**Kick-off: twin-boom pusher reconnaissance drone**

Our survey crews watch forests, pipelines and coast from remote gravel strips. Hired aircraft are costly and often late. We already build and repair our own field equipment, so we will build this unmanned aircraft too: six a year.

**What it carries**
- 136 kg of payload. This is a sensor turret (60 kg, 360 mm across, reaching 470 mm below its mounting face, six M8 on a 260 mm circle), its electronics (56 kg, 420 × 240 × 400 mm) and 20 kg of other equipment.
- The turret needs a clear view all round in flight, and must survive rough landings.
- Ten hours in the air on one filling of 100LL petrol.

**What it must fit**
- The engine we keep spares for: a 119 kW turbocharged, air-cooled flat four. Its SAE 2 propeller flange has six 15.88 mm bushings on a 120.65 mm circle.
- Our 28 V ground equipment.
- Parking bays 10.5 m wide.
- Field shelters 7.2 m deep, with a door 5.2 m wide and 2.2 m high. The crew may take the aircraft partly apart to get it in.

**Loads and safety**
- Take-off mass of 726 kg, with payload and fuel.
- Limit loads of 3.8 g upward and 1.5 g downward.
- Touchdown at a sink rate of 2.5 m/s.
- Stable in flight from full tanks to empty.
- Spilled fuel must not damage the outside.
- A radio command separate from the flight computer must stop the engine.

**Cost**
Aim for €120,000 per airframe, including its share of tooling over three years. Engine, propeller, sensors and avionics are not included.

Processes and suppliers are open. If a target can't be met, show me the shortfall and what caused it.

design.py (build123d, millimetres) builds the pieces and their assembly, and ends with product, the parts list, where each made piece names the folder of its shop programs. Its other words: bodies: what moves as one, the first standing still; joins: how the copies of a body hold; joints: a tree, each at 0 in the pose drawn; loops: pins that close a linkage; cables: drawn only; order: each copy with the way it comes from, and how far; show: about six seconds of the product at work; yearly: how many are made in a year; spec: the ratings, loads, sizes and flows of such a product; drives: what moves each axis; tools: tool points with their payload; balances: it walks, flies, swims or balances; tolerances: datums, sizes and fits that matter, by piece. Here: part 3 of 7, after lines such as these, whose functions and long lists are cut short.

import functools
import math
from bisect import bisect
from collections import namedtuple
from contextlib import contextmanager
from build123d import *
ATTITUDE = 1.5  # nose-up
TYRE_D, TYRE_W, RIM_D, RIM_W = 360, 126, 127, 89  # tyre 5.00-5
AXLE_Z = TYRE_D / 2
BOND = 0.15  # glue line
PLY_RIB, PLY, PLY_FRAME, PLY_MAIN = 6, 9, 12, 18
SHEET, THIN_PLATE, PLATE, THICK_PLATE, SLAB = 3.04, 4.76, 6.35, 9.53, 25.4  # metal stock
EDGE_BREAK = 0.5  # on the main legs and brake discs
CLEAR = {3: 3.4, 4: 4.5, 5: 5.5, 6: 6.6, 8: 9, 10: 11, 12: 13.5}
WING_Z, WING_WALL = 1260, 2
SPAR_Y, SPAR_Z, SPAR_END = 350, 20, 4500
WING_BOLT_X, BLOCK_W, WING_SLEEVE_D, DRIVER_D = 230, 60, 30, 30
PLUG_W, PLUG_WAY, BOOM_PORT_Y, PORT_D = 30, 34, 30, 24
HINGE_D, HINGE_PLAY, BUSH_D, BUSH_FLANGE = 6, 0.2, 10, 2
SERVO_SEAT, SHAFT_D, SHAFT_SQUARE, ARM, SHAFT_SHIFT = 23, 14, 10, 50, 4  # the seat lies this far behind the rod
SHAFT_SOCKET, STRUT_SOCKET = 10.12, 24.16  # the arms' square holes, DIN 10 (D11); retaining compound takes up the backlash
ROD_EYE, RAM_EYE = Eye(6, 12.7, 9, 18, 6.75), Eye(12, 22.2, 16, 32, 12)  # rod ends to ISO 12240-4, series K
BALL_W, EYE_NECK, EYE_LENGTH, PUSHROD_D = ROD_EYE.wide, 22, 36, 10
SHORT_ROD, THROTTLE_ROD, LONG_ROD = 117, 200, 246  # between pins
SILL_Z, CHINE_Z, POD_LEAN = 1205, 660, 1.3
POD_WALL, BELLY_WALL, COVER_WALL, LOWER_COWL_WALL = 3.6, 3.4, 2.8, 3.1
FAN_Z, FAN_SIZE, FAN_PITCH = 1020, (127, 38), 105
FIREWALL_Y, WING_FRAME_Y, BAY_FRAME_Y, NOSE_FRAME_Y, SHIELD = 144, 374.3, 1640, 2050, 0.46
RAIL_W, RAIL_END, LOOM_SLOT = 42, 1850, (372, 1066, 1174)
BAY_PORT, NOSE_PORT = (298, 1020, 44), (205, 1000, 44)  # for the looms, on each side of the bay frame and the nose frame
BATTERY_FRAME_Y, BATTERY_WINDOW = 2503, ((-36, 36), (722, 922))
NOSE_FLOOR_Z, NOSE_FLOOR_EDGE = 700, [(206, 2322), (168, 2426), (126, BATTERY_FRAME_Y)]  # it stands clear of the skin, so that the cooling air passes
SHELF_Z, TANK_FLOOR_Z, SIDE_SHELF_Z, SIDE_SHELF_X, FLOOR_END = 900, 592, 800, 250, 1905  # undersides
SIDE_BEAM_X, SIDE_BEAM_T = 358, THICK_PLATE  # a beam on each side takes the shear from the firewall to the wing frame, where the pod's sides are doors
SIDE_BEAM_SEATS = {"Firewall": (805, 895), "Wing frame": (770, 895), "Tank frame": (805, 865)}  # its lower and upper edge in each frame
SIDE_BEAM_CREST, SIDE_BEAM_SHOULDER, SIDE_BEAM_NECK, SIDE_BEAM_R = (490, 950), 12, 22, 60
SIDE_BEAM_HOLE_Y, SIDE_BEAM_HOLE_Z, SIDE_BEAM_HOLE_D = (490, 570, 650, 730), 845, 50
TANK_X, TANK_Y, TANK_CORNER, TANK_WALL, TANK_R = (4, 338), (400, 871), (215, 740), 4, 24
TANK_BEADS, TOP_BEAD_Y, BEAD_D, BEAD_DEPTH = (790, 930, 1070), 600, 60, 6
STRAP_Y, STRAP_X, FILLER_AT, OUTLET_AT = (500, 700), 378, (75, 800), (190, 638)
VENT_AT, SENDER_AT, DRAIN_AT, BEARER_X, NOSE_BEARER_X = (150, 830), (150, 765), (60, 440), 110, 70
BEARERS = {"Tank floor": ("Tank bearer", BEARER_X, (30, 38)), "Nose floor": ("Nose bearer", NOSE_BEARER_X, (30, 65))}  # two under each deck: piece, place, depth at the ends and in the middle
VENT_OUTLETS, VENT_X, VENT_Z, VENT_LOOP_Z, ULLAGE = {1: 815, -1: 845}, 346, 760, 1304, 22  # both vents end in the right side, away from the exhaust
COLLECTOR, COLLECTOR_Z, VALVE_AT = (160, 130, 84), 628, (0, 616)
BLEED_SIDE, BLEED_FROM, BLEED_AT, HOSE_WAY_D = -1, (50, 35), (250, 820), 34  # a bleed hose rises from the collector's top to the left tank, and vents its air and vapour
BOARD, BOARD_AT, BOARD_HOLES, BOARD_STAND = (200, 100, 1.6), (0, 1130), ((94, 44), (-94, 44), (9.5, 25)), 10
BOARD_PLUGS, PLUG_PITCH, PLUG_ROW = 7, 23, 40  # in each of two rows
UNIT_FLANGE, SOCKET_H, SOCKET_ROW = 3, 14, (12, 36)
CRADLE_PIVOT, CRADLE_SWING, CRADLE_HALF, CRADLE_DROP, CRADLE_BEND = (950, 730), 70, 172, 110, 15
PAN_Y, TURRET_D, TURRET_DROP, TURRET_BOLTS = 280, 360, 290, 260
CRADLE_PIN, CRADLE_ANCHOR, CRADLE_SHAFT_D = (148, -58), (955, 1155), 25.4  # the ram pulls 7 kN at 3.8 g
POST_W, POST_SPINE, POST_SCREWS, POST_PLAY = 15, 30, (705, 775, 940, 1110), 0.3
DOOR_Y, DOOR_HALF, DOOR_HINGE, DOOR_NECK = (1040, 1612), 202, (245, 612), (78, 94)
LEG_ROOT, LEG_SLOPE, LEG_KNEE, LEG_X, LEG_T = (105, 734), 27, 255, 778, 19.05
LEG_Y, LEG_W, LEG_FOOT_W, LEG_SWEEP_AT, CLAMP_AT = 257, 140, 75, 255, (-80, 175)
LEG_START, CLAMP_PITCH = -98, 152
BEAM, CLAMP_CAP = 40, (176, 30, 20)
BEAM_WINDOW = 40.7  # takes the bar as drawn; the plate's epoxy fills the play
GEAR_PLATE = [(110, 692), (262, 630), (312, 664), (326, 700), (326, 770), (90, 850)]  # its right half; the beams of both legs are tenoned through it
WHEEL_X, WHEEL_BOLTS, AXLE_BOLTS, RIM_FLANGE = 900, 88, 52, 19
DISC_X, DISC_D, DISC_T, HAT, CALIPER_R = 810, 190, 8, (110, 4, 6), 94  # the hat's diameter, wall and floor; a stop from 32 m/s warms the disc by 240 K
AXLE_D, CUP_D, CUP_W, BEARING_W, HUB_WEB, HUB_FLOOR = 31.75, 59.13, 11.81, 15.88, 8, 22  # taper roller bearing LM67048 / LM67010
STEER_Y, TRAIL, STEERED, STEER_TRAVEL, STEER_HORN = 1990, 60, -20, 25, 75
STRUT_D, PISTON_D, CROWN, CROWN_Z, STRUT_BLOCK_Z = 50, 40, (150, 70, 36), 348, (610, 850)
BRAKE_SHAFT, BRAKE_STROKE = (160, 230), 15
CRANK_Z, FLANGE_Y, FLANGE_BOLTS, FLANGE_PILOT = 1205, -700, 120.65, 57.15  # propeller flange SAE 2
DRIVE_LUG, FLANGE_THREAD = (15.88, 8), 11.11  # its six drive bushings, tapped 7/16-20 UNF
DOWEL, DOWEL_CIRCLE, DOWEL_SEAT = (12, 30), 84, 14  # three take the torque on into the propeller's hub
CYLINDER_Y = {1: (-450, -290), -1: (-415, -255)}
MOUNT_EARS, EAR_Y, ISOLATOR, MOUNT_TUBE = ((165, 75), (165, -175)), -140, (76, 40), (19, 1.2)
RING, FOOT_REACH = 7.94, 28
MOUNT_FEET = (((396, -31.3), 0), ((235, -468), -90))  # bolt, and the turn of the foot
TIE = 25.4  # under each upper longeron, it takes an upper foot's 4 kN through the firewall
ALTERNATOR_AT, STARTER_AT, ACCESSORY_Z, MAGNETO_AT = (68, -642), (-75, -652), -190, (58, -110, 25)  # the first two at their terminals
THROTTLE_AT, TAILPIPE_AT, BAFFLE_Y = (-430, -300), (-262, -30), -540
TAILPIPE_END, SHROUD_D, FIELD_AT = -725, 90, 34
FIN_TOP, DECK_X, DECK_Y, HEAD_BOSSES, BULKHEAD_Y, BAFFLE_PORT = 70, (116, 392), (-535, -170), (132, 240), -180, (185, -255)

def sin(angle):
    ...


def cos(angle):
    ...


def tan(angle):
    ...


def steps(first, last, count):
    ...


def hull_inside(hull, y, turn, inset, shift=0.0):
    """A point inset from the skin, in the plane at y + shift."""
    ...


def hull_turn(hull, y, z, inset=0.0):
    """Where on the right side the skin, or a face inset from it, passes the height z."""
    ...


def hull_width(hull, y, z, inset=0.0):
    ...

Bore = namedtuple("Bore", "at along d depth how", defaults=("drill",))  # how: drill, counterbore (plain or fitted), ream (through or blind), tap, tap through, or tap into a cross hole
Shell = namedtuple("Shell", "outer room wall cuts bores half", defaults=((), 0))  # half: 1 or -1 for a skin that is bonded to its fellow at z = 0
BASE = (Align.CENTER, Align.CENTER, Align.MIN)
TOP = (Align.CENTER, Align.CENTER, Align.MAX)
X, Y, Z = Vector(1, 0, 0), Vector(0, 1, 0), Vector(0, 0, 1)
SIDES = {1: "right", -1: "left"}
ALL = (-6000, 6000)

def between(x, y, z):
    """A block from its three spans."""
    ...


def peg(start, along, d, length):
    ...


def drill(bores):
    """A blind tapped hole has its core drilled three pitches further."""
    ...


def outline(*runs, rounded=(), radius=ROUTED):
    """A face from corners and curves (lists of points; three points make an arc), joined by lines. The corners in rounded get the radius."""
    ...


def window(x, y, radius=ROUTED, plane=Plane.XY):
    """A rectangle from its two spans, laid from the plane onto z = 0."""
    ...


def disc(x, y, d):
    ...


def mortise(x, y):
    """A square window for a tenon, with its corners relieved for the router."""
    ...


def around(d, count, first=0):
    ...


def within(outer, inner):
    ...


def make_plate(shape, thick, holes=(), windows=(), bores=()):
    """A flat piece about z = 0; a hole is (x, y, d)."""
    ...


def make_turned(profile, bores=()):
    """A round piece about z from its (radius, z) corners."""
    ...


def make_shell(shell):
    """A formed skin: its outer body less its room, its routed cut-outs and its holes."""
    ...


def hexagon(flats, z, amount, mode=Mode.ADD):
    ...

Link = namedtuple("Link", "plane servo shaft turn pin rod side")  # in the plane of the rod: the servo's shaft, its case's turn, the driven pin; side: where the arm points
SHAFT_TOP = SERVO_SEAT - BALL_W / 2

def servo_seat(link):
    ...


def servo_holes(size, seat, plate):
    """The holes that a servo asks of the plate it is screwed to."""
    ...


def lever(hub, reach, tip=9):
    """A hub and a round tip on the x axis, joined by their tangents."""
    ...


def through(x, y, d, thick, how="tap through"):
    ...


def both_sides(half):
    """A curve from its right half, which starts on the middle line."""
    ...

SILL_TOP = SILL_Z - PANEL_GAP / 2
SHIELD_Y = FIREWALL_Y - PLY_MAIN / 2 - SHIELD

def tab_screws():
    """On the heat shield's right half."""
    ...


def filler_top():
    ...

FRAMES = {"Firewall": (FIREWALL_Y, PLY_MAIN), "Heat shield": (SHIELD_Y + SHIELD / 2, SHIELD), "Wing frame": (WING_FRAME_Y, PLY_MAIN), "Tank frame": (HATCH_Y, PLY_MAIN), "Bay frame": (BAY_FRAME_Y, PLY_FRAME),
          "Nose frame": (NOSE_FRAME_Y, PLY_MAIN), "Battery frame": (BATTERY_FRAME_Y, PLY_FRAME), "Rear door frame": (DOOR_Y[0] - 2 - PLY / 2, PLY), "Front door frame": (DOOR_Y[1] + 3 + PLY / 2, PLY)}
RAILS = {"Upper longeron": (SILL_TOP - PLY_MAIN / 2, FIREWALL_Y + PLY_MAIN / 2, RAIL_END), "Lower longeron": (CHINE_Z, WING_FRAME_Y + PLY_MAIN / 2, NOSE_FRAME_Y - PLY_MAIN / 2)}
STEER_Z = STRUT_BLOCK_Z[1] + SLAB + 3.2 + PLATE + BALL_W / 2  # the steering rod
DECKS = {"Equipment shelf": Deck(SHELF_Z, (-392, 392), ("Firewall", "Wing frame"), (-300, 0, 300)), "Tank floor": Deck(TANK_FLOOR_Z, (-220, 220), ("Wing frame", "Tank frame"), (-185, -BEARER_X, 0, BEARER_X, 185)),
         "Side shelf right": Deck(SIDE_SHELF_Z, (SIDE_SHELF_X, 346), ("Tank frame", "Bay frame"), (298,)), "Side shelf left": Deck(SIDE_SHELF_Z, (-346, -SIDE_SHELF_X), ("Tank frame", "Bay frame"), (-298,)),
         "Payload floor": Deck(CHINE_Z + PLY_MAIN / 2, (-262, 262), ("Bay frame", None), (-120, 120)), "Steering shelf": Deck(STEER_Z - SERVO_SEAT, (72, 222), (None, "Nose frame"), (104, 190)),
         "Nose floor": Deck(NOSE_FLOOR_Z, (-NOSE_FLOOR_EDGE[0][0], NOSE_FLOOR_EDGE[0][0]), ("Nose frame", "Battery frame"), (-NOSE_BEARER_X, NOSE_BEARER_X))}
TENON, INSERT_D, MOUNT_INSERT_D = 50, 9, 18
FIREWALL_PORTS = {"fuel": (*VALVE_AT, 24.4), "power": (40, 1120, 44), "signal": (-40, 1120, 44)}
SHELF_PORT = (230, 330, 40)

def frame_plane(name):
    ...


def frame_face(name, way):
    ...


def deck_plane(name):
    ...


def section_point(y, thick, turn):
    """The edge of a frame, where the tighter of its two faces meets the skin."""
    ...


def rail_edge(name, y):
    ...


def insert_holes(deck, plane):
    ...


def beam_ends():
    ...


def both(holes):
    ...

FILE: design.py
def frame_features(name):
    """Holes and windows."""
    wing, beams = (WING_BOLT_X, WING_Z + SPAR_Z, CLEAR[12] if name == "Heat shield" else WING_SLEEVE_D + 0.1), [(p.X, p.Z, CLEAR[12]) for p in beam_ends()]
    looms = [window((s * LOOM_SLOT[0] - 10, s * LOOM_SLOT[0] + 10), LOOM_SLOT[1:]) for s in SIDES]
    tie, foot = ((x, CRANK_Z + z) for (x, z), _ in MOUNT_FEET)
    if name in ("Firewall", "Heat shield"):
        holes = [*both([wing, *beams, (*foot, MOUNT_INSERT_D + 0.1), *((p.X, p.Z, INSERT_D + 0.1) for p in tab_screws())]), *FIREWALL_PORTS.values(), *insert_holes("Firewall", frame_plane(name))]
        if name == "Heat shield":
            return [*holes, *both([(*tie, CLEAR[10])])], []
        return holes, [mortise(*((middle - TIE / 2 - 0.1, middle + TIE / 2 + 0.1) for middle in (s * tie[0], tie[1]))) for s in SIDES]
    if name == "Wing frame":
        board = [(BOARD_AT[0] + x, BOARD_AT[1] + z, CLEAR[3]) for x, z in BOARD_SCREWS]
        return [*both([wing, *beams, (*OUTLET_AT, HOSE_WAY_D), (*tie, CLEAR[10])]), *board, (BLEED_SIDE * BLEED_AT[0], BLEED_AT[1], HOSE_WAY_D)], [*looms, *(window(sorted((s * 140, s * 335)), (945, 1160), 40) for s in SIDES)]
    if name == "Tank frame":
        return both([*((POST_X, z, CLEAR[8]) for z in POST_SCREWS), (290, 1000, 80), (270, 725, 70), (*wing[:2], DRIVER_D)]), [*looms, window((-125, 125), (670, 1295), 50)]
    if name == "Bay frame":
        return both([BAY_PORT]), [window((-256, 256), (692, 1125), 14), window((-130, 130), (1160, 1235), 35)]
    if name == "Nose frame":
        fan = [(0, FAN_Z, FAN_SIZE[0] - 9), *((x, FAN_Z + z, INSERT_D + 0.1) for x, z in FAN_SCREWS)]
        return [*both([(STRUT_BLOCK_BORES[0].at[0], z + SLAB / 2, CLEAR[8]) for z in STRUT_BLOCK_Z]), *both([NOSE_PORT]), *fan], []
    if name == "Battery frame":
        return [], [window(*BATTERY_WINDOW, 20)]
    return both(servo_holes("Light", door_seat(), frame_plane(name)) if name == "Rear door frame" else [(*DOOR_HINGE, BUSH_D + 0.1)]), []


def make_frame(name):
    y, thick = FRAMES[name]
    shape = outline(*([(way * x, z) for x, z in both_sides([section_point(y, thick, way * turn) for turn in steps(90, 0, 19)])] for way in (1, -1)))
    holes, windows = frame_features(name)
    if "door" in name:
        windows = [window((-165, 165), (580, 700), 40), window((-500, 500), (CHINE_Z - PLY_MAIN / 2 - 3, 1500), 0)]
    for rail, (z, first, last) in RAILS.items():
        if first < y < last and "door" not in name:
            inner = min(rail_edge(rail, y + way * thick / 2) for way in (1, -1)) - RAIL_W - 0.3
            windows += [mortise(sorted((s * inner, s * 500)), (z - PLY_MAIN / 2 - 0.05, z + PLY_MAIN / 2 + 0.05)) for s in SIDES]
    windows += [mortise((x - TENON / 2 - 0.1, x + TENON / 2 + 0.1), (deck.z - 0.05, deck.z + PLY + 0.05)) for deck in DECKS.values() if name in deck.frames for x in deck.tenons]
    if name in SIDE_BEAM_SEATS:
        (low, high), half = SIDE_BEAM_SEATS[name], SIDE_BEAM_T / 2 + BOND
        windows += [mortise((s * SIDE_BEAM_X - half, s * SIDE_BEAM_X + half), (low - BOND, high + BOND)) for s in SIDES]
    return make_plate(shape, thick, holes, windows)


def make_longeron(name):
    edge = [(rail_edge(name, y), y) for y in steps(*RAILS[name][1:], 24)]
    holes = [*((STRAP_X, y, INSERT_D + 0.1) for y in STRAP_Y), *((VENT_X, y, 14) for y in VENT_OUTLETS.values())]
    return make_plate(outline(edge, [(x - RAIL_W, y) for x, y in edge[::-1]]), PLY_MAIN, holes if name == "Upper longeron" else ())

def make_side_beam():
    """Its tail passes through the wing frame, up to a shoulder on the firewall; the tank frame goes onto its nose."""
    (tail_low, top), (bottom, _), (nose_low, nose_high) = SIDE_BEAM_SEATS.values()
    tail, shoulder = frame_face("Firewall", -1) + 0.5, frame_face("Firewall", 1)
    neck, nose = frame_face("Tank frame", -1) - SIDE_BEAM_NECK, frame_face("Tank frame", 1) - 0.5
    lower = [(frame_face("Wing frame", -1) - SIDE_BEAM_NECK, bottom), (SIDE_BEAM_CREST[0], bottom), (neck, nose_low)]
    upper = [(neck, nose_high), SIDE_BEAM_CREST, (frame_face("Wing frame", 1) + SIDE_BEAM_NECK, top)]
    shape = outline((tail, tail_low), (shoulder, tail_low), (shoulder, tail_low - SIDE_BEAM_SHOULDER), *lower, (nose, nose_low), (nose, nose_high), *upper, (tail, top), rounded=lower + upper, radius=SIDE_BEAM_R)
    return make_plate(shape, SIDE_BEAM_T, [(y, SIDE_BEAM_HOLE_Z, SIDE_BEAM_HOLE_D) for y in SIDE_BEAM_HOLE_Y])


TIE_SPAN = (FIREWALL_Y - PLY_MAIN / 2, WING_FRAME_Y - PLY_MAIN / 2)
TIE_SIZE = (TIE, TIE_SPAN[1] - TIE_SPAN[0], TIE)
TIE_BORES = [Bore((0, way * TIE_SIZE[1] / 2, 0), Y * -way, 10, 28, "tap") for way in (1, -1)]


def make_deck(name):
    deck, plane = DECKS[name], deck_plane(name)
    back, front = deck.frames
    span = (frame_face(back, 1) if back else STEER_Y - 40, frame_face(front, -1) if front else FLOOR_END)
    shape = window(deck.x, span, 0)
    if name == "Nose floor":
        edge = [(deck.x[1], span[0]), *NOSE_FLOOR_EDGE]
        shape = (shape & outline(*edge, *((-x, y) for x, y in edge[::-1]))).face()
    for x in deck.tenons:
        shape += window((x - TENON / 2, x + TENON / 2), (frame_face(back, -1) + 0.5 if back else span[0], frame_face(front, 1) - 0.5 if front else span[1]), 0)
    holes = insert_holes(name, plane)
    if name == "Equipment shelf":
        holes += [*servo_holes("Heavy", servo_seat(brake_link()), plane), SHELF_PORT, *((p.X, p.Y, INSERT_D + 0.1) for p in (master_seat().from_local_coords(at) for at in MASTER_HOLES))]
    if name == "Tank floor":
        holes += both([(*DRAIN_AT, 30)])
    if name == "Steering shelf":
        holes += servo_holes("Heavy", servo_seat(steering_link()), plane)
    return make_plate(shape, PLY, holes)


def make_bearer(name):
    deck = DECKS[name]
    back, front, (ends, middle) = frame_face(deck.frames[0], 1), frame_face(deck.frames[1], -1), (deck.z - depth for depth in BEARERS[name][2])
    return make_plate(outline((back, deck.z), [(back, ends), ((back + front) / 2, middle), (front, ends)], (front, deck.z)), PLY)


# ---------------------------------------------------------------- fuel and electrics

TANK_Z = (TANK_FLOOR_Z + PLY + BOND, SILL_TOP - BOND)
FILLER_D, FILLER_COLLAR, HOSE_D = 50, 66, 12
PORT_HOLE, PORT_H, PORT_THREAD, HOSE_END = 18, 10, 14, 26  # every port is tapped M14 x 1.5


def tank_body(side, inset, radius=TANK_R):
    """inset follows the corner's slope as well."""
    slope = math.atan2(TANK_CORNER[1] - TANK_Z[0], TANK_X[1] - TANK_CORNER[0])
    corners = [(TANK_X[0] + inset, TANK_Z[0] + inset), (TANK_CORNER[0] - inset * math.tan(slope / 2), TANK_Z[0] + inset), (TANK_X[1] - inset, TANK_CORNER[1] + inset * math.tan(math.pi / 4 - slope / 2)),
               (TANK_X[1] - inset, TANK_Z[1] - inset), (TANK_X[0] + inset, TANK_Z[1] - inset)]
    body = Solid.extrude(Plane.XZ.offset(-TANK_Y[0] - inset) * outline(*((side * x, z) for x, z in corners)), Y * (TANK_Y[1] - TANK_Y[0] - 2 * inset))
    axes = (TANK_X[0] + BEAD_DEPTH - BEAD_D / 2, TANK_X[1] - BEAD_DEPTH + BEAD_D / 2)
    beads = [peg((side * x, TANK_Y[0] - 5, z), Y, BEAD_D + 2 * inset, TANK_Y[1] - TANK_Y[0] + 10) for x in axes for z in TANK_BEADS]
    beads += [peg((0, y, (a + b) / 2), X * side, BEAD_D + 2 * inset, TANK_X[1] + 5) for y in (TANK_Y[0] + BEAD_DEPTH - BEAD_D / 2, TANK_Y[1] - BEAD_DEPTH + BEAD_D / 2) for a, b in zip(TANK_BEADS, TANK_BEADS[1:])]
    beads.append(peg((0, TOP_BEAD_Y, TANK_Z[1] - BEAD_DEPTH + BEAD_D / 2), X * side, BEAD_D + 2 * inset, TANK_X[1] + 5))
    return body.fillet(radius - inset, body.edges()) - beads


def bleed_bore(side):
    return Bore((side * BLEED_AT[0], TANK_Y[0], BLEED_AT[1]), Y, PORT_HOLE, TANK_WALL + 3)


def tank_bores(side):
    """For the filler, the outlet, the vent, the level sender, the sump drain and, in one tank, the collector's bleed hose."""
    return [Bore((side * FILLER_AT[0], FILLER_AT[1], TANK_Z[1]), -Z, FILLER_D, TANK_WALL + 3), Bore((side * OUTLET_AT[0], TANK_Y[0], OUTLET_AT[1]), Y, PORT_HOLE, TANK_WALL + 3),
            *(Bore((side * x, y, z), way, PORT_HOLE, TANK_WALL + 3) for (x, y), z, way in ((VENT_AT, TANK_Z[1], -Z), (SENDER_AT, TANK_Z[1], -Z), (DRAIN_AT, TANK_Z[0], Z))),
            *[bleed_bore(side)] * (side == BLEED_SIDE)]


def port_face(bore, reach=0):
    return Vector(bore.at) - bore.along * (PORT_H + reach)


def make_tank(side):
    return make_shell(Shell(tank_body(side, 0), tank_body(side, TANK_WALL), TANK_WALL, {}, tank_bores(side)))


def make_fuel(side):
    with BuildPart() as fuel:
        add(tank_body(side, TANK_WALL + 0.75, 1.5 * TANK_R))
        split(bisect_by=Plane.XY.offset(TANK_Z[1] - TANK_WALL - ULLAGE), keep=Keep.BOTTOM)
        drill([tank_bores(side)[3]._replace(d=12, depth=SENDER_LENGTH)])
    return fuel.part


def collector_body(inset):
    body = between(*((inset - size / 2, size / 2 - inset) for size in COLLECTOR))
    return body.fillet(16 - inset, body.edges())


COLLECTOR_BORES = [*(Bore((side * COLLECTOR[0] / 2, 18, 4), X * -side, PORT_HOLE, TANK_WALL + 3) for side in SIDES),
                   Bore((-COLLECTOR[0] / 2, -32, VALVE_AT[1] - COLLECTOR_Z), X, PORT_HOLE, TANK_WALL + 3), Bore((BLEED_SIDE * BLEED_FROM[0], BLEED_FROM[1], COLLECTOR[2] / 2), -Z, PORT_HOLE, TANK_WALL + 3),
                   Bore((0, 0, -COLLECTOR[2] / 2), Z, PORT_HOLE, TANK_WALL + 3)]  # two inlets, the outlet, the bleed, the drain


def collector_plane():
    return Plane((0, frame_face("Wing frame", -1) - BOND - COLLECTOR[1] / 2, COLLECTOR_Z))


def make_collector():
    return make_shell(Shell(collector_body(0), collector_body(TANK_WALL), TANK_WALL, {}, COLLECTOR_BORES))


PORT_BORE, SENDER_LENGTH = Bore((0, 0, PORT_H), -Z, PORT_THREAD, PORT_H + TANK_WALL, "tap through"), 595


def make_port():
    spigot = PORT_HOLE / 2 - 0.03
    return make_turned([(0, -TANK_WALL), (spigot, -TANK_WALL), (spigot, 0), (13, 0), (13, 2), (11, 2), (11, PORT_H), (0, PORT_H)], [PORT_BORE])


def make_fitting(d, length, bore=0, stem=(0, 0)):
    """What screws into a port: a hexagon with a round body of that size over it, and a stem that reaches into the tank."""
    with BuildPart() as fitting:
        Cylinder(d / 2, length, align=BASE)
        hexagon(19, 0, 8)
        Cylinder(PORT_THREAD / 2, 9, align=TOP)
        if stem[0]:
            Cylinder(stem[0] / 2, stem[1], align=TOP)
        if bore:
            Hole(bore / 2)
    return fitting.part


# The valve stands on the tank side of the firewall, and only its steel outlet passes through; z points forward and y down
VALVE_INLET, VALVE_OUTLET = Bore((-88, 0, 24), X, PORT_THREAD, 12, "tap"), Bore((0, 0, -40), Z, PORT_THREAD, 12, "tap")
VALVE_SOCKET = Vector(80, -36, 24)


def valve_plane():
    return Plane((VALVE_AT[0], frame_face("Firewall", 1), VALVE_AT[1]), x_dir=X, z_dir=Y)


def make_fuel_valve():
    with BuildPart() as valve:
        with BuildSketch():
            RectangleRounded(56, 50, 6)
        extrude(amount=48)
        add(peg(VALVE_INLET.at, X, 42, 62))  # filter
        add(peg((26, 0, 24), X, 44, 72))  # motor
        add(peg(VALVE_SOCKET, Y, 16, 20))
        add(peg(VALVE_OUTLET.at, Z, 24, 40))
        drill([VALVE_INLET, VALVE_OUTLET])
    return valve.part


def make_filler():
    """A neck with its flush cap in the fairing. It dips to the full level, which keeps the room for expansion."""
    dip, top, spigot, collar = 0.5 - TANK_WALL - ULLAGE, filler_top() - TANK_Z[1] + 1, FILLER_D / 2 - 0.03, FILLER_COLLAR / 2 - 0.1
    with BuildPart() as filler:
        revolve(Plane.XZ * outline((22, dip), (spigot, dip), (spigot, 0), (37, 0), (37, 3), (27, 3), (27, top - 18), (collar, top - 12), (collar, top), (27, top), (27, top - 1), (26, top - 1), (26, top), (0, top), (0, top - 16), (22, top - 16)), Axis.Z)
        with Locations((0, 0, top)):
            Box(12, 34, 3, mode=Mode.SUBTRACT)  # the latch's recess
    return filler.part


FAN_SCREWS = [(x * FAN_PITCH / 2, y * FAN_PITCH / 2) for x in (1, -1) for y in (1, -1)]


def fan_plane():
    return Plane((0, frame_face("Nose frame", -1), FAN_Z), x_dir=X, z_dir=-Y)


def make_fan():
    wide, deep = FAN_SIZE
    with BuildPart() as fan:
        with BuildSketch():
            RectangleRounded(wide, wide, 8)
            with Locations(*FAN_SCREWS):
                Circle(CLEAR[5] / 2, mode=Mode.SUBTRACT)
        extrude(amount=UNIT_FLANGE)
        Cylinder(wide / 2 - 1, deep, align=BASE)
        Hole(wide / 2 - 4.5)
        Cylinder(26, deep, align=BASE)  # motor
        with PolarLocations(0, 2, angular_range=180):
            Box(wide - 6, 5, 4, align=BASE)
    return fan.part


STRAP_BORES = [through(side * STRAP_X, 0, CLEAR[5], THICK_PLATE, "drill") for side in SIDES]


def make_strap():
    return make_plate(window((-STRAP_X - 10, STRAP_X + 10), (-15, 15), 5), THICK_PLATE, bores=STRAP_BORES)


BOARD_SCREWS = [(x, way * y) for x, y in BOARD_HOLES for way in (1, -1)]
BOARD_SOCKETS = [((k - (BOARD_PLUGS - 1) / 2) * PLUG_PITCH, way * PLUG_ROW) for way in (1, -1) for k in range(BOARD_PLUGS)]
BOARD_POWER, BOARD_DATA = (-88, 0), (88, 0)


def make_servo_board():
    with BuildPart() as board:
        with BuildSketch():
            Rectangle(*BOARD[:2])
            with Locations(*BOARD_SCREWS):
                Circle(1.6, mode=Mode.SUBTRACT)
        extrude(amount=BOARD[2])
    return board.part


# ---------------------------------------------------------------- turret, cradle and doors

CRADLE_OUT = CRADLE_HALF + THICK_PLATE
POST_X = CRADLE_OUT + POST_PLAY + POST_W / 2
CRADLE_SPAN = (PAN_Y - 155, PAN_Y + 155)
TURRET_BORES = [Bore((x, y, 0), -Z, 8, 16, "tap") for x, y in around(TURRET_BOLTS, 6)]
CRADLE_BORES = [Bore((side * CRADLE_OUT, *at), X * -side, d, THICK_PLATE, how) for at, d, how in (((0, 0), 12.03, "ream"), (CRADLE_PIN, CRADLE_SHAFT_D + 0.1, "drill")) for side in SIDES]
CRADLE_SHAFT_LENGTH = CRADLE_OUT + POST_X + POST_W / 2
CRADLE_SHAFT_BORES = [Bore((0, 0, 0), Z, 12, 15), Bore((0, 0, 15), Z, 10, 18, "tap")]
POST_AT = Vector(POST_X, frame_face("Tank frame", 1), POST_SCREWS[2])
POST_EYES = [(z - POST_AT.Z, y - POST_AT.Y) for y, z in (CRADLE_PIVOT, CRADLE_ANCHOR)]
POST_BORES = [*(through(*at, 12.03, POST_W, "ream") for at in POST_EYES), *(Bore((z - POST_AT.Z, 0, 0), Y, 8, 18, "tap") for z in POST_SCREWS)]
CHEEK = [*((y, THICK_PLATE + CRADLE_BEND - CRADLE_DROP) for y in CRADLE_SPAN), (CRADLE_SPAN[1], 75 - CRADLE_DROP), (60, 25), (-24, 23), (-24, -15), (CRADLE_SPAN[0], 30 - CRADLE_DROP)]


def cradle_plane():
    """As stowed; the cradle is drawn as it hangs when lowered."""
    return Plane(Pos(0, *CRADLE_PIVOT) * Rot(X=CRADLE_SWING))


def cradle_anchor():
    return Vector(-POST_X - (POST_W + RAM_EYE.wide) / 2, *CRADLE_ANCHOR)


def make_post():
    """It carries the cradle's pivot and the actuator's eye, so that the ram's pull closes in metal. x runs up, y forward."""
    (pivot_x, pivot_y), (eye_x, eye_y) = POST_EYES
    ears = (pivot_x - 18, pivot_y + 18), (pivot_x + 18, pivot_y + 18), (pivot_x + 40, POST_SPINE), (eye_x - 26, POST_SPINE), (eye_x - 12, eye_y + 18), (eye_x + 18, eye_y + 18)
    return make_plate(outline((pivot_x - 42, 0), (pivot_x - 42, POST_SPINE), *ears, (eye_x + 18, 0), rounded=ears, radius=10), POST_W, bores=POST_BORES)


def cradle_cheek():
    return outline(*CHEEK, rounded=CHEEK[2:6], radius=12)


def cradle_floor():
    return window((CRADLE_BEND - CRADLE_HALF, CRADLE_HALF - CRADLE_BEND), CRADLE_SPAN, 0) - [disc(0, PAN_Y, 200), *(disc(x, PAN_Y + y, CLEAR[8]) for x, y in around(TURRET_BOLTS, 6))]


def make_cradle():
    with BuildPart() as cradle:
        extrude(Plane.XY.offset(-CRADLE_DROP) * cradle_floor(), THICK_PLATE, dir=Z)
        for side in SIDES:
            extrude(Plane.YZ.offset(side * CRADLE_HALF) * cradle_cheek(), THICK_PLATE, dir=X * side)
            inner, outer = ([(side * (CRADLE_HALF - CRADLE_BEND + r * sin(turn)), CHEEK[0][1] - r * cos(turn)) for turn in (0, 45, 90)] for r in (CRADLE_BEND, CRADLE_BEND + THICK_PLATE))
            extrude(Plane.XZ.offset(-CRADLE_SPAN[0]) * outline(inner, outer[::-1]), CRADLE_SPAN[1] - CRADLE_SPAN[0], dir=Y)
        drill(CRADLE_BORES)
    return cradle.part


def make_shoulder_screw(d, length, thread, tip, head):
    with BuildPart() as screw:
        Cylinder(head / 2, 0.7 * d, align=BASE)
        Cylinder(d / 2 - 0.015, length, align=TOP)
        Cylinder(thread / 2, length + tip, align=TOP)
        hexagon(d / 2, 0.7 * d, -0.4 * d, Mode.SUBTRACT)
    return screw.part


def make_turret_base():
    return make_turned([(0, 30), (14, 30), (14, 0), (150, 0), (150, -70), (60.05, -70), (60.05, -30), (0, -30)], TURRET_BORES)


def make_turret_yoke():
    radius = TURRET_D / 2
    with BuildPart() as yoke:
        revolve(Plane.XZ * outline((0, -30.1), (60, -30.1), (60, -70.5), (radius - 25, -70.5), (radius, -100), [(radius, -TURRET_DROP), (radius * cos(45), -TURRET_DROP - radius * sin(45)), (0, -TURRET_DROP - radius)]), Axis.Z)
        add(peg((-120.5, 0, -TURRET_DROP), X, TURRET_D + 3, 241), mode=Mode.SUBTRACT)
        add(peg((-150, 0, -TURRET_DROP), X, 50.06, 300), mode=Mode.SUBTRACT)
    return yoke.part


def make_turret_ball():
    with BuildPart() as ball:
        Sphere(TURRET_D / 2, rotation=(0, 90, 0))
        Box(240, 400, 400, mode=Mode.INTERSECT)
        add(peg((-149.9, 0, 0), X, 50, 299.8))
        drill([Bore((x, 200, z), -Y, d, depth) for x, z, d, depth in ((-42, 0, 120, 58), (62, 38, 56, 55), (62, -38, 56, 55))])  # infrared, day and ranging windows
    return ball.part


def door_seat():
    return Plane((DOOR_HINGE[0], frame_face("Rear door frame", -1), DOOR_HINGE[1]), x_dir=-X, z_dir=Y)


DOOR_ARM_Y = {"driving": frame_face("Rear door frame", -1) + SHAFT_TOP - PLATE / 2, "idle": DOOR_Y[1] - 2 - PLATE / 2}


def make_door_arm(kind):
    """A gooseneck about the hinge, with a foot that is bonded to the door."""
    sole = [(x - DOOR_HINGE[0], z - DOOR_HINGE[1]) for x, z in (section_point(DOOR_ARM_Y[kind], PLATE, turn) for turn in steps(-86, -50, 9))]
    neck = outline(*([(r * cos(turn), r * sin(turn)) for turn in turns] for r, turns in zip(DOOR_NECK, ((119, 180, 240), (240, 180, 119)))))
    foot = outline([(x, z - 10) for x, z in sole], [(x, z + 14) for x, z in sole[::-1]]) & window((-200, -DOOR_NECK[0]), (-100, 0), 0)
    shape = (neck + foot + lever(14, sum(DOOR_NECK) / 2, 7).rotate(Axis.Z, 125)) - outline(sole, (sole[-1][0], -150), (sole[0][0], -150))
    if kind == "driving":
        return make_plate(shape, PLATE, windows=[window(*[(-SHAFT_SOCKET / 2, SHAFT_SOCKET / 2)] * 2, 0)])
    return make_plate(shape, PLATE, bores=[through(0, 0, 5, PLATE)])


# ---------------------------------------------------------------- landing gear

KNEE_R = LEG_KNEE + LEG_T / 2
LEG_STRAIGHT = (LEG_X - KNEE_R * (1 - sin(LEG_SLOPE)) - LEG_ROOT[0]) / cos(LEG_SLOPE)
LEG_BENT = LEG_STRAIGHT + math.radians(90 - LEG_SLOPE) * KNEE_R
LEG_AXLE = LEG_BENT + LEG_ROOT[1] - LEG_STRAIGHT * sin(LEG_SLOPE) - KNEE_R * cos(LEG_SLOPE) - AXLE_Z
BEAM_SPAN = (FIREWALL_Y + PLY_MAIN / 2, WING_FRAME_Y - PLY_MAIN / 2)
CLAMP_BOLT_Y = (LEG_Y - CLAMP_PITCH / 2, LEG_Y + CLAMP_PITCH / 2)
BEAM_SIZE = (BEAM, BEAM_SPAN[1] - BEAM_SPAN[0], BEAM)
BEAM_BORES = [*(through(0, y - sum(BEAM_SPAN) / 2, CLEAR[10], BEAM, "drill") for y in CLAMP_BOLT_Y), *(Bore((0, way * BEAM_SIZE[1] / 2, 0), Y * -way, 12, 17, "tap") for way in (1, -1))]
CLAMP_BORES = [through(way * CLAMP_PITCH / 2, 0, 10, CLAMP_CAP[2]) for way in (1, -1)]


def leg_plane():
    return Plane((LEG_ROOT[0], 0, LEG_ROOT[1]), x_dir=(cos(LEG_SLOPE), 0, -sin(LEG_SLOPE)), z_dir=(sin(LEG_SLOPE), 0, cos(LEG_SLOPE)))


def make_gear_plate():
    corners, (x, z) = [*GEAR_PLATE, *((-x, z) for x, z in GEAR_PLATE[::-1])], MOUNT_FEET[1][0]
    tenons = [window(*[(-BEAM_WINDOW / 2, BEAM_WINDOW / 2)] * 2, 0, Plane(Location((side * p.X, p.Z, 0), -side * LEG_SLOPE))) for p in beam_ends() for side in SIDES]
    return make_plate(outline(*corners, rounded=corners, radius=20), PLATE, both([(x, CRANK_Z + z, 46)]), tenons)


def leg_at(s):
    """The leg's middle plane at the length s from its root."""
    turn = math.degrees((min(max(s, LEG_STRAIGHT), LEG_BENT) - LEG_STRAIGHT) / KNEE_R)
    return Plane(Pos(min(s, LEG_STRAIGHT), 0, -KNEE_R) * Rot(Y=turn) * Pos(max(s - LEG_BENT, 0), 0, KNEE_R))


def leg_edges(s):
    share = max(s - LEG_SWEEP_AT, 0) / (LEG_AXLE - LEG_SWEEP_AT)
    return [LEG_Y * (1 - share) + way * (LEG_W + (LEG_FOOT_W - LEG_W) * share) / 2 for way in (-1, 1)]


def leg_blank():
    """The outer clamp's bolts pass beside it. At the root, where it has no moment, it widens and is notched for the inner ones."""
    back, front = ([(LEG_START, CLAMP_BOLT_Y[k]), *((s, leg_edges(s)[k]) for s in (CLAMP_AT[1] - BEAM, LEG_SWEEP_AT, LEG_AXLE))] for k in (0, 1))
    return outline(*back[:3], [back[3], (LEG_AXLE + 38, -6), front[3]], *front[2::-1]) - [disc(CLAMP_AT[0], y, 12) for y in CLAMP_BOLT_Y]


def leg_bores(side):
    points = [(leg_at(LEG_AXLE).from_local_coords((x, y, LEG_T / 2)), -leg_at(LEG_AXLE).z_dir) for x, y in around(AXLE_BOLTS, 4, 45)]
    return [Bore((p.X, side * p.Y, p.Z), way, CLEAR[8], LEG_T) for p, way in points]


def leg_section(s):
    """With its corners broken, square to the swept edges."""
    corners = []
    for k, way in ((0, 1), (1, -1)):
        y, wide = leg_edges(s)[k], EDGE_BREAK * math.hypot(1, leg_edges(s + 1)[k] - leg_edges(s)[k])
        corners += [(y + way * wide, LEG_T / 2), (y, LEG_T / 2 - EDGE_BREAK), (y, EDGE_BREAK - LEG_T / 2), (y + way * wide, -LEG_T / 2)][::way]
    return Face(Wire.make_polygon([leg_at(s).from_local_coords((0, y, z)) for y, z in corners]))


def make_leg(side):
    with BuildPart() as leg:
        for first, last, plane in ((LEG_START, LEG_STRAIGHT, Plane.XY), (LEG_BENT, 2000, within(leg_at(LEG_BENT), Plane((-LEG_BENT, 0, 0))))):
            with BuildPart(mode=Mode.PRIVATE) as leaf:
                extrude(Plane.XY.offset(-LEG_T / 2) * (leg_blank() & window((first, last), ALL, 0)).face(), LEG_T, dir=Z)
                chamfer(leaf.edges().filter_by(Axis.Z, reverse=True).filter_by(Axis.Y, reverse=True), EDGE_BREAK)
            add(plane * leaf.part)
        loft([leg_section(s) for s in steps(LEG_STRAIGHT, LEG_BENT, 13)])
        drill(leg_bores(1))
        if side < 0:
            mirror(about=Plane.XZ, mode=Mode.REPLACE)
    return leg.part


AXLE_X = LEG_X + LEG_T / 2 + PLATE
BEARING_OUT = HUB_WEB + BEARING_W  # from the wheel's middle
JOURNAL = (WHEEL_X - AXLE_X - BEARING_OUT, WHEEL_X - AXLE_X + BEARING_OUT - 0.5)
JOURNAL_R, AXLE_LENGTH = AXLE_D / 2 - 0.015, 156
MAIN_AXLE = [(0, 0), (36, 0), (36, 10), (21, 10), (21, JOURNAL[0]), (JOURNAL_R, JOURNAL[0]), (JOURNAL_R, JOURNAL[1] - 1), (JOURNAL_R - 1, JOURNAL[1]), (10.8, JOURNAL[1]), (10.8, JOURNAL[1] + 3.15), (12, JOURNAL[1] + 3.15),
             (12, AXLE_LENGTH - 1.2), (10.8, AXLE_LENGTH), (0, AXLE_LENGTH)]
CASTLE_NUT = (36, 11, 34, 19, 5.5)  # DIN 937 M24: flats, their height, crown, height, slot
SPLIT_PIN_Z = JOURNAL[1] + 19.5
MAIN_AXLE_BORES = [*(Bore((x, y, 0), Z, 8, 10, "tap through") for x, y in around(AXLE_BOLTS, 4, 45)), Bore((12, 0, SPLIT_PIN_Z), -X, 4, 24)]
NOSE_AXLE = [(0, 0), (JOURNAL_R - 1, 0), (JOURNAL_R, 1), (JOURNAL_R, CROWN[0] - 1), (JOURNAL_R - 1, CROWN[0]), (0, CROWN[0])]
NOSE_AXLE_BORES = [Bore((0, 0, 0), Z, 10, 20, "tap"), Bore((0, 0, CROWN[0]), -Z, 10, 20, "tap")]
SEAT_R, VALVE_TURN, VALVE_Z = CUP_D / 2 - 0.045, 180, 35  # the cup is 0.09 tight, and goes into the warmed half
FLANGE_R, WELL_R = RIM_D / 2 + RIM_FLANGE, HAT[0] / 2  # the standard rim 5.00 x 3.50 in with a 0.75 in flange
WHEEL_HALF = [(26, 0), (RIM_D / 2 - 1.5, 0), (RIM_D / 2, 1.5), (RIM_D / 2, RIM_W / 2), (FLANGE_R - 6, RIM_W / 2), (FLANGE_R - 2, RIM_W / 2 + 1.2), (FLANGE_R, RIM_W / 2 + 3.5), (FLANGE_R, 49), (FLANGE_R - 1, 50), (59, 50),
              (WELL_R, HUB_FLOOR + 6), (WELL_R, HUB_FLOOR), (SEAT_R + 0.8, HUB_FLOOR), (SEAT_R, HUB_FLOOR - 0.8), (SEAT_R, HUB_WEB), (26, HUB_WEB)]
WHEEL_BORES = [*(Bore((x, y, HUB_FLOOR), -Z, 8.4, HUB_FLOOR) for x, y in around(WHEEL_BOLTS, 3)), *(Bore((x, y, HUB_FLOOR), -Z, 18, HUB_FLOOR) for first in (40, 80) for x, y in around(WHEEL_BOLTS - 3, 3, first)),
               Bore((*around(RIM_D, 1, VALVE_TURN)[0], VALVE_Z), Vector(-cos(VALVE_TURN), -sin(VALVE_TURN), 0), 9, 9)]
HAT_H, HAT_R, CONE_GAP = WHEEL_X - HUB_FLOOR - DISC_X, WELL_R - 0.03, 2 * (HUB_WEB - 0.88)
# The disc's hat is piloted in the wheel's well, and lies on its floor at z = 0
DISC_R, HAT_BORE_R = DISC_D / 2, WELL_R - HAT[1]
BRAKE_DISC = [(26, 0), (HAT_R - 1, 0), (HAT_R, 1), (HAT_R, HAT_H - DISC_T), (DISC_R - EDGE_BREAK, HAT_H - DISC_T), (DISC_R, HAT_H - DISC_T + EDGE_BREAK), (DISC_R, HAT_H - EDGE_BREAK), (DISC_R - EDGE_BREAK, HAT_H),
              (HAT_BORE_R + EDGE_BREAK, HAT_H), (HAT_BORE_R, HAT_H - EDGE_BREAK), (HAT_BORE_R, HAT[2]), (26, HAT[2])]
DISC_BORES = [Bore((x, y, 0), Z, 8.4, HAT[2]) for x, y in around(WHEEL_BOLTS, 3)]
CALIPER_BORES = [Bore((CALIPER_R, way * 22, 0), Z, 8, 13, "tap") for way in (1, -1)]
CALIPER_PORT = Vector(CALIPER_R, 48, 9)  # one at each end: for the hose, and to bleed


def make_tyre():
    rim, bead, crown = RIM_D / 2 + 0.02, RIM_W / 2 - 0.02, TYRE_D / 2
    half = [(crown, 0), (crown - 3, 22), (crown - 14, 44), (crown - 36, 59), (118, TYRE_W / 2), (98, 56), (FLANGE_R, bead)]
    with BuildPart() as tyre:
        revolve(Plane.XZ * outline([(r, -z) for r, z in half[:0:-1]] + half, (rim, bead), (rim, -bead)), Axis.Z)
        for r, z in ((crown - 0.5, 10), (crown - 0.5, -10), (crown - 5.5, 30), (crown - 5.5, -30)):
            with Locations((0, 0, z)):
                Torus(r, 3, mode=Mode.SUBTRACT)  # ribbed tread
    return tyre.part


def make_tyre_valve():
    """The tube's angled stem; x points out through the rim."""
    with BuildPart() as valve:
        add(pipe([(RIM_D / 2, 0, VALVE_Z), (46, 0, VALVE_Z), (46, 0, VALVE_Z + 14)], 8, 6))
    return valve.part


def make_bearing_cup():
    return make_turned([(24, 0), (CUP_D / 2 - 1, 0), (CUP_D / 2, 1), (CUP_D / 2, CUP_W), (27, CUP_W)])


def make_bearing_cone():
    return make_turned([(AXLE_D / 2, -0.88), (22, -0.88), (23.97, 0), (26.97, CUP_W), (23, BEARING_W), (AXLE_D / 2, BEARING_W)])


def make_castle_nut():
    flats, low, crown, high, slot = CASTLE_NUT
    with BuildPart() as nut:
        Cylinder(crown / 2, high, align=BASE)
        hexagon(flats, 0, low)
        Hole(12)
        with Locations((0, 0, low)), PolarLocations(0, 3):
            Box(flats, slot, high, align=BASE, mode=Mode.SUBTRACT)
    return nut.part


def make_split_pin():
    with BuildPart() as pin:
        Cylinder(1.95, CASTLE_NUT[2] + 1, align=TOP)
        with Locations((0, 0, -CASTLE_NUT[2] - 0.2)):
            Box(16, 3.6, 1.8, align=TOP)  # legs, bent apart
        with Locations((0, 0, 3.4)):
            Torus(2.6, 1.1, rotation=(90, 0, 0))
        Cylinder(1.5, 1, align=BASE)
    return pin.part


def make_caliper_plate():
    corners = (-38, -38), (CALIPER_R + 14, -38), (CALIPER_R + 14, 38), (-38, 38)
    return make_plate(outline(*corners, rounded=corners, radius=14), PLATE, [(0, 0, 24), *((x, y, CLEAR[8]) for x, y in around(AXLE_BOLTS, 4, 45)), *((*b.at[:2], CLEAR[8]) for b in CALIPER_BORES)])


def make_caliper():
    with BuildPart() as caliper:
        with BuildSketch():
            with Locations((CALIPER_R, 0)):
                RectangleRounded(40, 76, 9)
        extrude(amount=31)
        add(peg(CALIPER_PORT, -Y, 10, 2 * CALIPER_PORT.Y))
        drill([Bore((0, 0, DISC_X - AXLE_X - 0.2), Z, DISC_D + 4, DISC_T + 0.4), *CALIPER_BORES])
    return caliper.part


def brake_link():
    pin = Vector(BRAKE_SHAFT[0] + SHORT_ROD, BRAKE_SHAFT[1] + ARM, SHELF_Z + SERVO_SEAT)
    return Link(Plane(pin), "Heavy", (BRAKE_SHAFT[0] - pin.X - BRAKE_STROKE / 2, -ARM), 0, (0, 0), SHORT_ROD, 1)


def master_seat():
    return Plane((*tuple(brake_link().plane.origin)[:2], SHELF_Z + PLY))


MASTER_HOLES, MASTER_AXIS, MASTER_PORT = [(72, 28), (72, -28)], 19, Vector(100, 0, 44)


def make_master_cylinder():
    with BuildPart() as master:
        with BuildSketch():
            with Locations((72, 0)):
                RectangleRounded(56, 76, 8)
            with Locations(*MASTER_HOLES):
                Circle(CLEAR[5] / 2, mode=Mode.SUBTRACT)
        extrude(amount=UNIT_FLANGE)
        add(between((46, 98), (-8, 8), (0, 10)))
        add(peg((38, 0, MASTER_AXIS), X, 30, 76))
        add(peg((64, 0, 28), Z, 26, 46))  # reservoir
        add(peg(MASTER_PORT, -Z, 12, 14))
        drill([Bore((38, 0, MASTER_AXIS), X, 16.05, 52 + BRAKE_STROKE - 20)])
    return master.part


MASTER_PIN = Bore((0, 0, SHAFT_TOP - PLY), -Z, 6, PLATE, "tap")


def make_master_piston():
    with BuildPart() as piston:
        add(between((-9, 20), (-9, 9), (MASTER_PIN.at[2] - PLATE, MASTER_PIN.at[2])))
        add(between((12, 20), (-9, 9), (MASTER_PIN.at[2], MASTER_AXIS + 9)))
        add(peg((20, 0, MASTER_AXIS), X, 16, 50))
        drill([MASTER_PIN])
    return piston.part


NOSE_AXLE_Z = AXLE_Z - (STEER_Y - TRAIL * cos(STEERED)) * tan(ATTITUDE)
STRUT_TOP, STRUT_SQUARE = STEER_Z - BALL_W / 2, 24
STRUT_BORE = Bore((0, 0, STRUT_TOP - 0.2), -Z, 10, 24, "tap")
STRUT_REACH = NOSE_FRAME_Y - PLY_MAIN / 2 - STEER_Y
STRUT_BLOCK_BORES = [Bore((way * 48, STRUT_REACH, 0), -Y, 8, 20, "tap") for way in (1, -1)]
CROWN_BORES = [through(0, 0, PISTON_D, CROWN[2], "drill"), Bore((0, CROWN[1] / 2, 0), -Y, 8.2, CROWN[1]), *(Bore((side * CROWN[0] / 2, y, 0), X * -side, 8, 20, "tap") for side in SIDES for y in (20, -20))]


def steering_link():
    return Link(Plane((0, STEER_Y, STEER_Z)), "Heavy", (SHORT_ROD - 2, -SHAFT_SHIFT), 0, (STEER_HORN * sin(STEERED), -STEER_HORN * cos(STEERED)), SHORT_ROD, -1)


def make_strut():
    collar = STRUT_BLOCK_Z[0] - 3
    with BuildPart() as strut:
        add(peg((0, 0, 470), Z, STRUT_D, STRUT_TOP - PLATE - 470))
        add(peg((0, 0, collar), -Z, 64, 10))
        add(between(*[(0.02 - STRUT_SQUARE / 2, STRUT_SQUARE / 2 - 0.02)] * 2, (STRUT_TOP - 10, STRUT_BORE.at[2])))
        drill([STRUT_BORE, Bore((0, 0, 470), Z, PISTON_D, 110)])
    return strut.part


def make_strut_piston():
    with BuildPart() as piston:
        add(peg((0, 0, CROWN_Z - CROWN[2] / 2), Z, PISTON_D - 0.06, 580 - CROWN_Z + CROWN[2] / 2))
        drill([Bore((0, 25, CROWN_Z), -Y, 8.2, 50)])
    return piston.part


def make_strut_block():
    knees = (38, 20), (-38, 20)
    shape = outline([(-38, 0), (0, -38), (38, 0)], knees[0], (60, 20), (60, STRUT_REACH), (-60, STRUT_REACH), (-60, 20), knees[1], rounded=knees, radius=8)
    return make_plate(shape, SLAB, [(0, 0, STRUT_D + 6)], bores=STRUT_BLOCK_BORES)


def make_backing_plate():
    return make_plate(window((-70, 70), (-22, 22), 10), PLATE, [(bore.at[0], 0, CLEAR[8]) for bore in STRUT_BLOCK_BORES])

def make_fork_plate():
    top, low = CROWN_Z + CROWN[2] / 2, CROWN_Z - CROWN[2] / 2
    shape = outline((CROWN[1] / 2, top), (-CROWN[1] / 2, top), (-CROWN[1] / 2 - 4, low), [(-TRAIL + 26 * cos(turn), NOSE_AXLE_Z + 26 * sin(turn)) for turn in (168, 255, 342)], (CROWN[1] / 2, low))
    return make_plate(shape, THICK_PLATE, [(20, CROWN_Z, CLEAR[8]), (-20, CROWN_Z, CLEAR[8]), (-TRAIL, NOSE_AXLE_Z, 10.5)])


# ---------------------------------------------------------------- power plant

CASE_HALF, SUMP_HALF, HEAD_PAD, BAFFLE = 115, 130, -75, 1.52
BAFFLE_SCREWS = [(side * x, z) for side in SIDES for x, z in ((86, -86), (105, 40))]
HEAD_BORES = [Bore((0, FIN_TOP, z), -Y, 6, 12, "tap") for z in HEAD_BOSSES]
THROTTLE_SCREWS = [(-250, -240), (-190, -240)]
CASE_BORES = [*(Bore((side * x, EAR_Y, z), -Y, 10, 20, "tap") for x, z in MOUNT_EARS for side in SIDES), *(Bore((x, BAFFLE_Y, z), Y, 6, 14, "tap") for x, z in BAFFLE_SCREWS), *(Bore((SUMP_HALF, y, z), -X, 6, 14, "tap") for y, z in THROTTLE_SCREWS)]
FLANGE_BORES = [Bore((x, y, DRIVE_LUG[1]), -Z, FLANGE_THREAD, DRIVE_LUG[1] + 16, "tap through") for x, y in around(FLANGE_BOLTS, 6)]
RING_Y, FOOT_Y = EAR_Y + ISOLATOR[1] + RING, SHIELD_Y - PLATE
ISOLATOR_BORE = Bore((0, 0, ISOLATOR[1]), -Z, 10, 21, "tap")
THROTTLE_PIN = through(ARM, 0, 6, PLATE)


def pipe(points, d, bend):
    path = Wire.make_polygon(points, close=False)
    edges = []
    for before, corner, after in zip(points, points[1:], points[2:]):
        back, on = ((Vector(p) - Vector(corner)).normalized() for p in (before, after))
        reach = bend / tan(back.get_angle(on) / 2)
        start = edges[-1] @ 1 if edges else path @ 0
        edges += [Edge.make_line(start, Vector(corner) + back * reach), Edge.make_tangent_arc(Vector(corner) + back * reach, -back, Vector(corner) + on * reach)]
    edges.append(Edge.make_line(edges[-1] @ 1, points[-1]))
    return Solid.sweep(Face(Wire.make_circle(d / 2, Plane(points[0], z_dir=edges[0] % 0))), Wire(edges))


def make_crankcase():
    with BuildPart() as case:
        for y, length, size in ((BAFFLE_Y, 390, (2 * CASE_HALF, 2 * CASE_HALF, 45)), (-150, 40, (220, 200, 30))):
            with BuildSketch(Plane.XZ.offset(-y)):
                RectangleRounded(*size)
            extrude(amount=-length)
        add(Solid.make_cone(95, 48, BAFFLE_Y - FLANGE_Y - 18, Plane((0, BAFFLE_Y, 0), z_dir=-Y)))
        with BuildSketch(Plane.XZ.offset(-EAR_Y)):
            for x, z in MOUNT_EARS:
                for side in SIDES:
                    add(lever(42, math.hypot(x - 70, 0.45 * z), 30).rotate(Axis.Z, math.degrees(math.atan2(0.45 * z, side * (x - 70)))).translate((side * 70, 0.55 * z)))
        extrude(amount=28)
        with BuildSketch(Plane.XY.offset(-260)):
            with Locations((0, -325)):
                RectangleRounded(2 * SUMP_HALF, 310, 8)  # sump
        extrude(amount=150)
        add(between((-70, 45), (-470, -390), (-335, -260)))  # throttle and fuel servo
        add(peg((0, *THROTTLE_AT), X, 24, SUMP_HALF + SHAFT_TOP - PLATE - 0.2))
        add(between((-80, 80), (-170, -112), (-205, -125)))  # oil cooler
        drill([*CASE_BORES, Bore((0, FLANGE_Y, 0), Y, 60.06, 500), Bore((SUMP_HALF + 20, *THROTTLE_AT), -X, 10.06, 80)])
    return case.part


def make_cylinder():
    with BuildPart() as cylinder:
        fins = [corner for z in range(22, 112, 10) for corner in ((57, z), (70, z), (70, z + 3), (57, z + 3))]
        revolve(Plane.XZ * outline((0, 0), (69, 0), (69, 8), (57, 8), *fins, (57, 135), (0, 135)), Axis.Z)
        for z, size, high in ((120, (120, 110, 20), 130), *((z, (150, 140, 25), 4) for z in range(126, 250, 12)), (250, (122, 92, 30), 38)):
            with BuildSketch(Plane.XY.offset(z)):
                RectangleRounded(*size)
            extrude(amount=high)
        fillet(cylinder.edges().group_by(Axis.Z)[-1], 10)  # rocker cover
        add(between((-26, 26), (HEAD_PAD, -50), (120, 236)))  # ports
        add([between((-9, 9), (40, FIN_TOP), (z - 8, z + 8)) for z in HEAD_BOSSES])
        drill(HEAD_BORES)
    return cylinder.part


def make_intake_pipe():
    with BuildPart() as intake:
        add(pipe([(257, 0, HEAD_PAD), (257, 0, -200), (SUMP_HALF, 0, -200)], 36, 60))
    return intake.part


def make_turbocharger():
    """With its air filter and delivery duct, and its exhaust manifold and tailpipe, which are lagged. Where the pipe leaves the cowl it runs in an air-cooled shroud."""
    y, z, log = TAILPIPE_AT[1], -405, 325
    right, left = ([(side * log, CYLINDER_Y[side][0], HEAD_PAD), (side * log, CYLINDER_Y[side][0], -160), (side * log, -150, -160), (side * (log - 40), -150, z)] for side in SIDES)
    with BuildPart() as turbo:
        add(pipe(right + left[::-1], 44, 50))
        for side in SIDES:
            add(peg((side * log, CYLINDER_Y[side][1], HEAD_PAD), -Z, 38, 85))
            add(Solid.make_torus(48, 28, Plane((side * 65, y, z), z_dir=X)))
        add(peg((-120, y, z), X, 70, 240))
        add(peg((120, y, z), X, 110, 70))
        add(peg((-65, -150, z), Y, 38, 70))
        add(peg((*TAILPIPE_AT, TAILPIPE_END + 50), Z, SHROUD_D, 170))
        add(peg((*TAILPIPE_AT, TAILPIPE_END + 50), Z, SHROUD_D - 3, 167), mode=Mode.SUBTRACT)
        add(pipe([(-110, y, z), (*TAILPIPE_AT, z), (*TAILPIPE_AT, TAILPIPE_END)], 56, 50))
        add(peg((*TAILPIPE_AT, TAILPIPE_END), Z, 52, 120), mode=Mode.SUBTRACT)
        add(pipe([(65, y, z + 50), (65, y, -290), (-25, -130, -290), (-25, -390, -290)], 42, 30))
    return turbo.part


def make_accessory(d, length):
    """A magneto, the alternator or the starter, with its terminal on the free end."""
    return make_turned([(0, 0), (0.35 * d, 0), (0.35 * d, 10), (d / 2, 18), (d / 2, length - 14), (0.4 * d, length), (7, length), (7, length + 12), (0, length + 12)])


def make_alternator():
    body = make_accessory(116, 150)
    with BuildPart() as alternator:
        add(body)
        add(peg((0, 0, 150), Z, 10, 12).translate(X * FIELD_AT))  # field and sense plug
    return alternator.part


def make_crankshaft():
    """z points aft from the flange's face; the flange carries the starter ring."""
    with BuildPart() as shaft:
        revolve(Plane.XZ * outline((0, -499.9), (30, -499.9), (30, -16), (122, -16), (122, -6), (76, -6), (76, 0), (FLANGE_PILOT / 2 - 0.02, 0), (FLANGE_PILOT / 2 - 0.02, 5), (0, 5)), Axis.Z)
        with Locations(*around(FLANGE_BOLTS, 6)):
            Cylinder(DRIVE_LUG[0] / 2 - 0.01, DRIVE_LUG[1], align=BASE)
        drill(FLANGE_BORES)
    return shaft.part


def make_flange_screw():
    with BuildPart() as screw:
        Cylinder(16.66 / 2, FLANGE_THREAD, align=BASE)
        Cylinder(FLANGE_THREAD / 2, 44.45, align=TOP)
        hexagon(9.53, FLANGE_THREAD, -6, Mode.SUBTRACT)
    return screw.part


def make_dowel():
    radius, length = DOWEL[0] / 2, DOWEL[1]
    return make_turned([(0, 0), (radius - 1.2, 0), (radius, 1.2), (radius, length - 1.2), (radius - 1.2, length), (0, length)])


def throttle_link():
    return Link(Plane((SUMP_HALF + SERVO_SEAT, THROTTLE_AT[0], CRANK_Z + THROTTLE_AT[1]), x_dir=Y, z_dir=X), "Light", (THROTTLE_ROD, 0), 0, (0, -ARM), THROTTLE_ROD, -1)


def make_throttle_lever():
    with BuildPart() as throttle:
        extrude(lever(11, ARM).translate(Z * -PLATE / 2), PLATE)
        Cylinder(5, 70, align=TOP)
        drill([THROTTLE_PIN])
    return throttle.part


THROTTLE_PLATE = Plane((SUMP_HALF + THIN_PLATE / 2, 0, CRANK_Z), x_dir=Y, z_dir=X)


def make_throttle_plate():
    return make_plate(window((-264, -162), (-328, -226), 10), THIN_PLATE, [*((y, z, CLEAR[6]) for y, z in THROTTLE_SCREWS), *servo_holes("Light", servo_seat(throttle_link()), THROTTLE_PLATE)])


# Cooling: the rear baffle, the two decks and the cowl's bulkhead part the cowl. Air from the scoop can only rise through the fins, and leaves by the slot, the gills and round the spinner.

def cowl_edge(y, inset, first, z):
    """Across the cowl, from its top (90) or bottom (-90) to the height z over the crankshaft on either side."""
    return both_sides([(p.X, p.Z - CRANK_Z) for p in (hull_inside("cowl", y, turn, inset) for turn in steps(first, hull_turn("cowl", y, CRANK_Z + z, inset), 17))])


def make_baffle():
    shape = outline(cowl_edge(BAFFLE_Y - 2, 14, -90, FIN_TOP), (97, FIN_TOP), [(97, 0), (0, -97), (-97, 0)], (-97, FIN_TOP))
    holes = [(ALTERNATOR_AT[0], ACCESSORY_Z, 121), (STARTER_AT[0], ACCESSORY_Z, 95), *both([(*BAFFLE_PORT, PORT_D)])]
    return make_plate(shape, BAFFLE, [*holes, *((x, z, CLEAR[6]) for x, z in BAFFLE_SCREWS)])


def make_baffle_seal():
    """Its edge is drawn 0.6 into the cowl."""
    return make_plate(outline(cowl_edge(BAFFLE_Y, LOWER_COWL_WALL - 0.6, -90, -40), cowl_edge(BAFFLE_Y, 34, -90, -40)[::-1]), SHEET)


def make_cooling_deck():
    """About the middle of the four cylinders; turned round, it fits the left pair."""
    places, half = [y - sum(DECK_Y) / 2 for y in CYLINDER_Y[1]], (DECK_Y[1] - DECK_Y[0]) / 2
    return make_plate(window(DECK_X, (-half, half), 5), BAFFLE, [(CASE_HALF + z, y, CLEAR[6]) for z in HEAD_BOSSES for y in places], [window(x, (y - w, y + w)) for x, w in (((136, 230), 32), ((262, 340), 45)) for y in places])


def make_deck_seal():
    """Its edge is drawn 1 into the cowl."""
    edge = [(hull_width("cowl", y, CRANK_Z + FIN_TOP + BAFFLE + PLATE, COVER_WALL - 1), y) for y in steps(BULKHEAD_Y - SHEET / 2, BAFFLE_Y + 15, 9)]
    return make_plate(outline(edge, (DECK_X[1] - 14, edge[-1][1]), (DECK_X[1] - 14, edge[0][1])), PLATE)


def make_cowl_bulkhead():
    low, notch = FIN_TOP + 6, CASE_HALF + 4
    corners = (notch, notch), (-notch, notch)
    return make_plate(outline(cowl_edge(BULKHEAD_Y + SHEET / 2, COVER_WALL + BOND / 2, 90, low), (notch, low), *corners, (-notch, low), rounded=corners, radius=38), SHEET)


def make_isolator():
    radius, high = ISOLATOR[0] / 2, ISOLATOR[1]
    return make_turned([(0, -18), (5, -18), (5, 0), (radius, 0), (radius, 4), (radius - 4, high / 2), (radius, high - 4), (radius, high), (0, high)], [ISOLATOR_BORE])


def make_mount_ring():
    return make_plate(window((-215, 215), (-215, 114), 35), RING, [*both([(x, z, CLEAR[10]) for x, z in MOUNT_EARS]), *both([(150, -35, 40)])], [window((-118, 118), (-135, 82), 30)])


def make_mount_foot():
    return make_plate(window((-FOOT_REACH - 25, 18), (-42, 42), 12), PLATE, [(0, 0, CLEAR[10])])
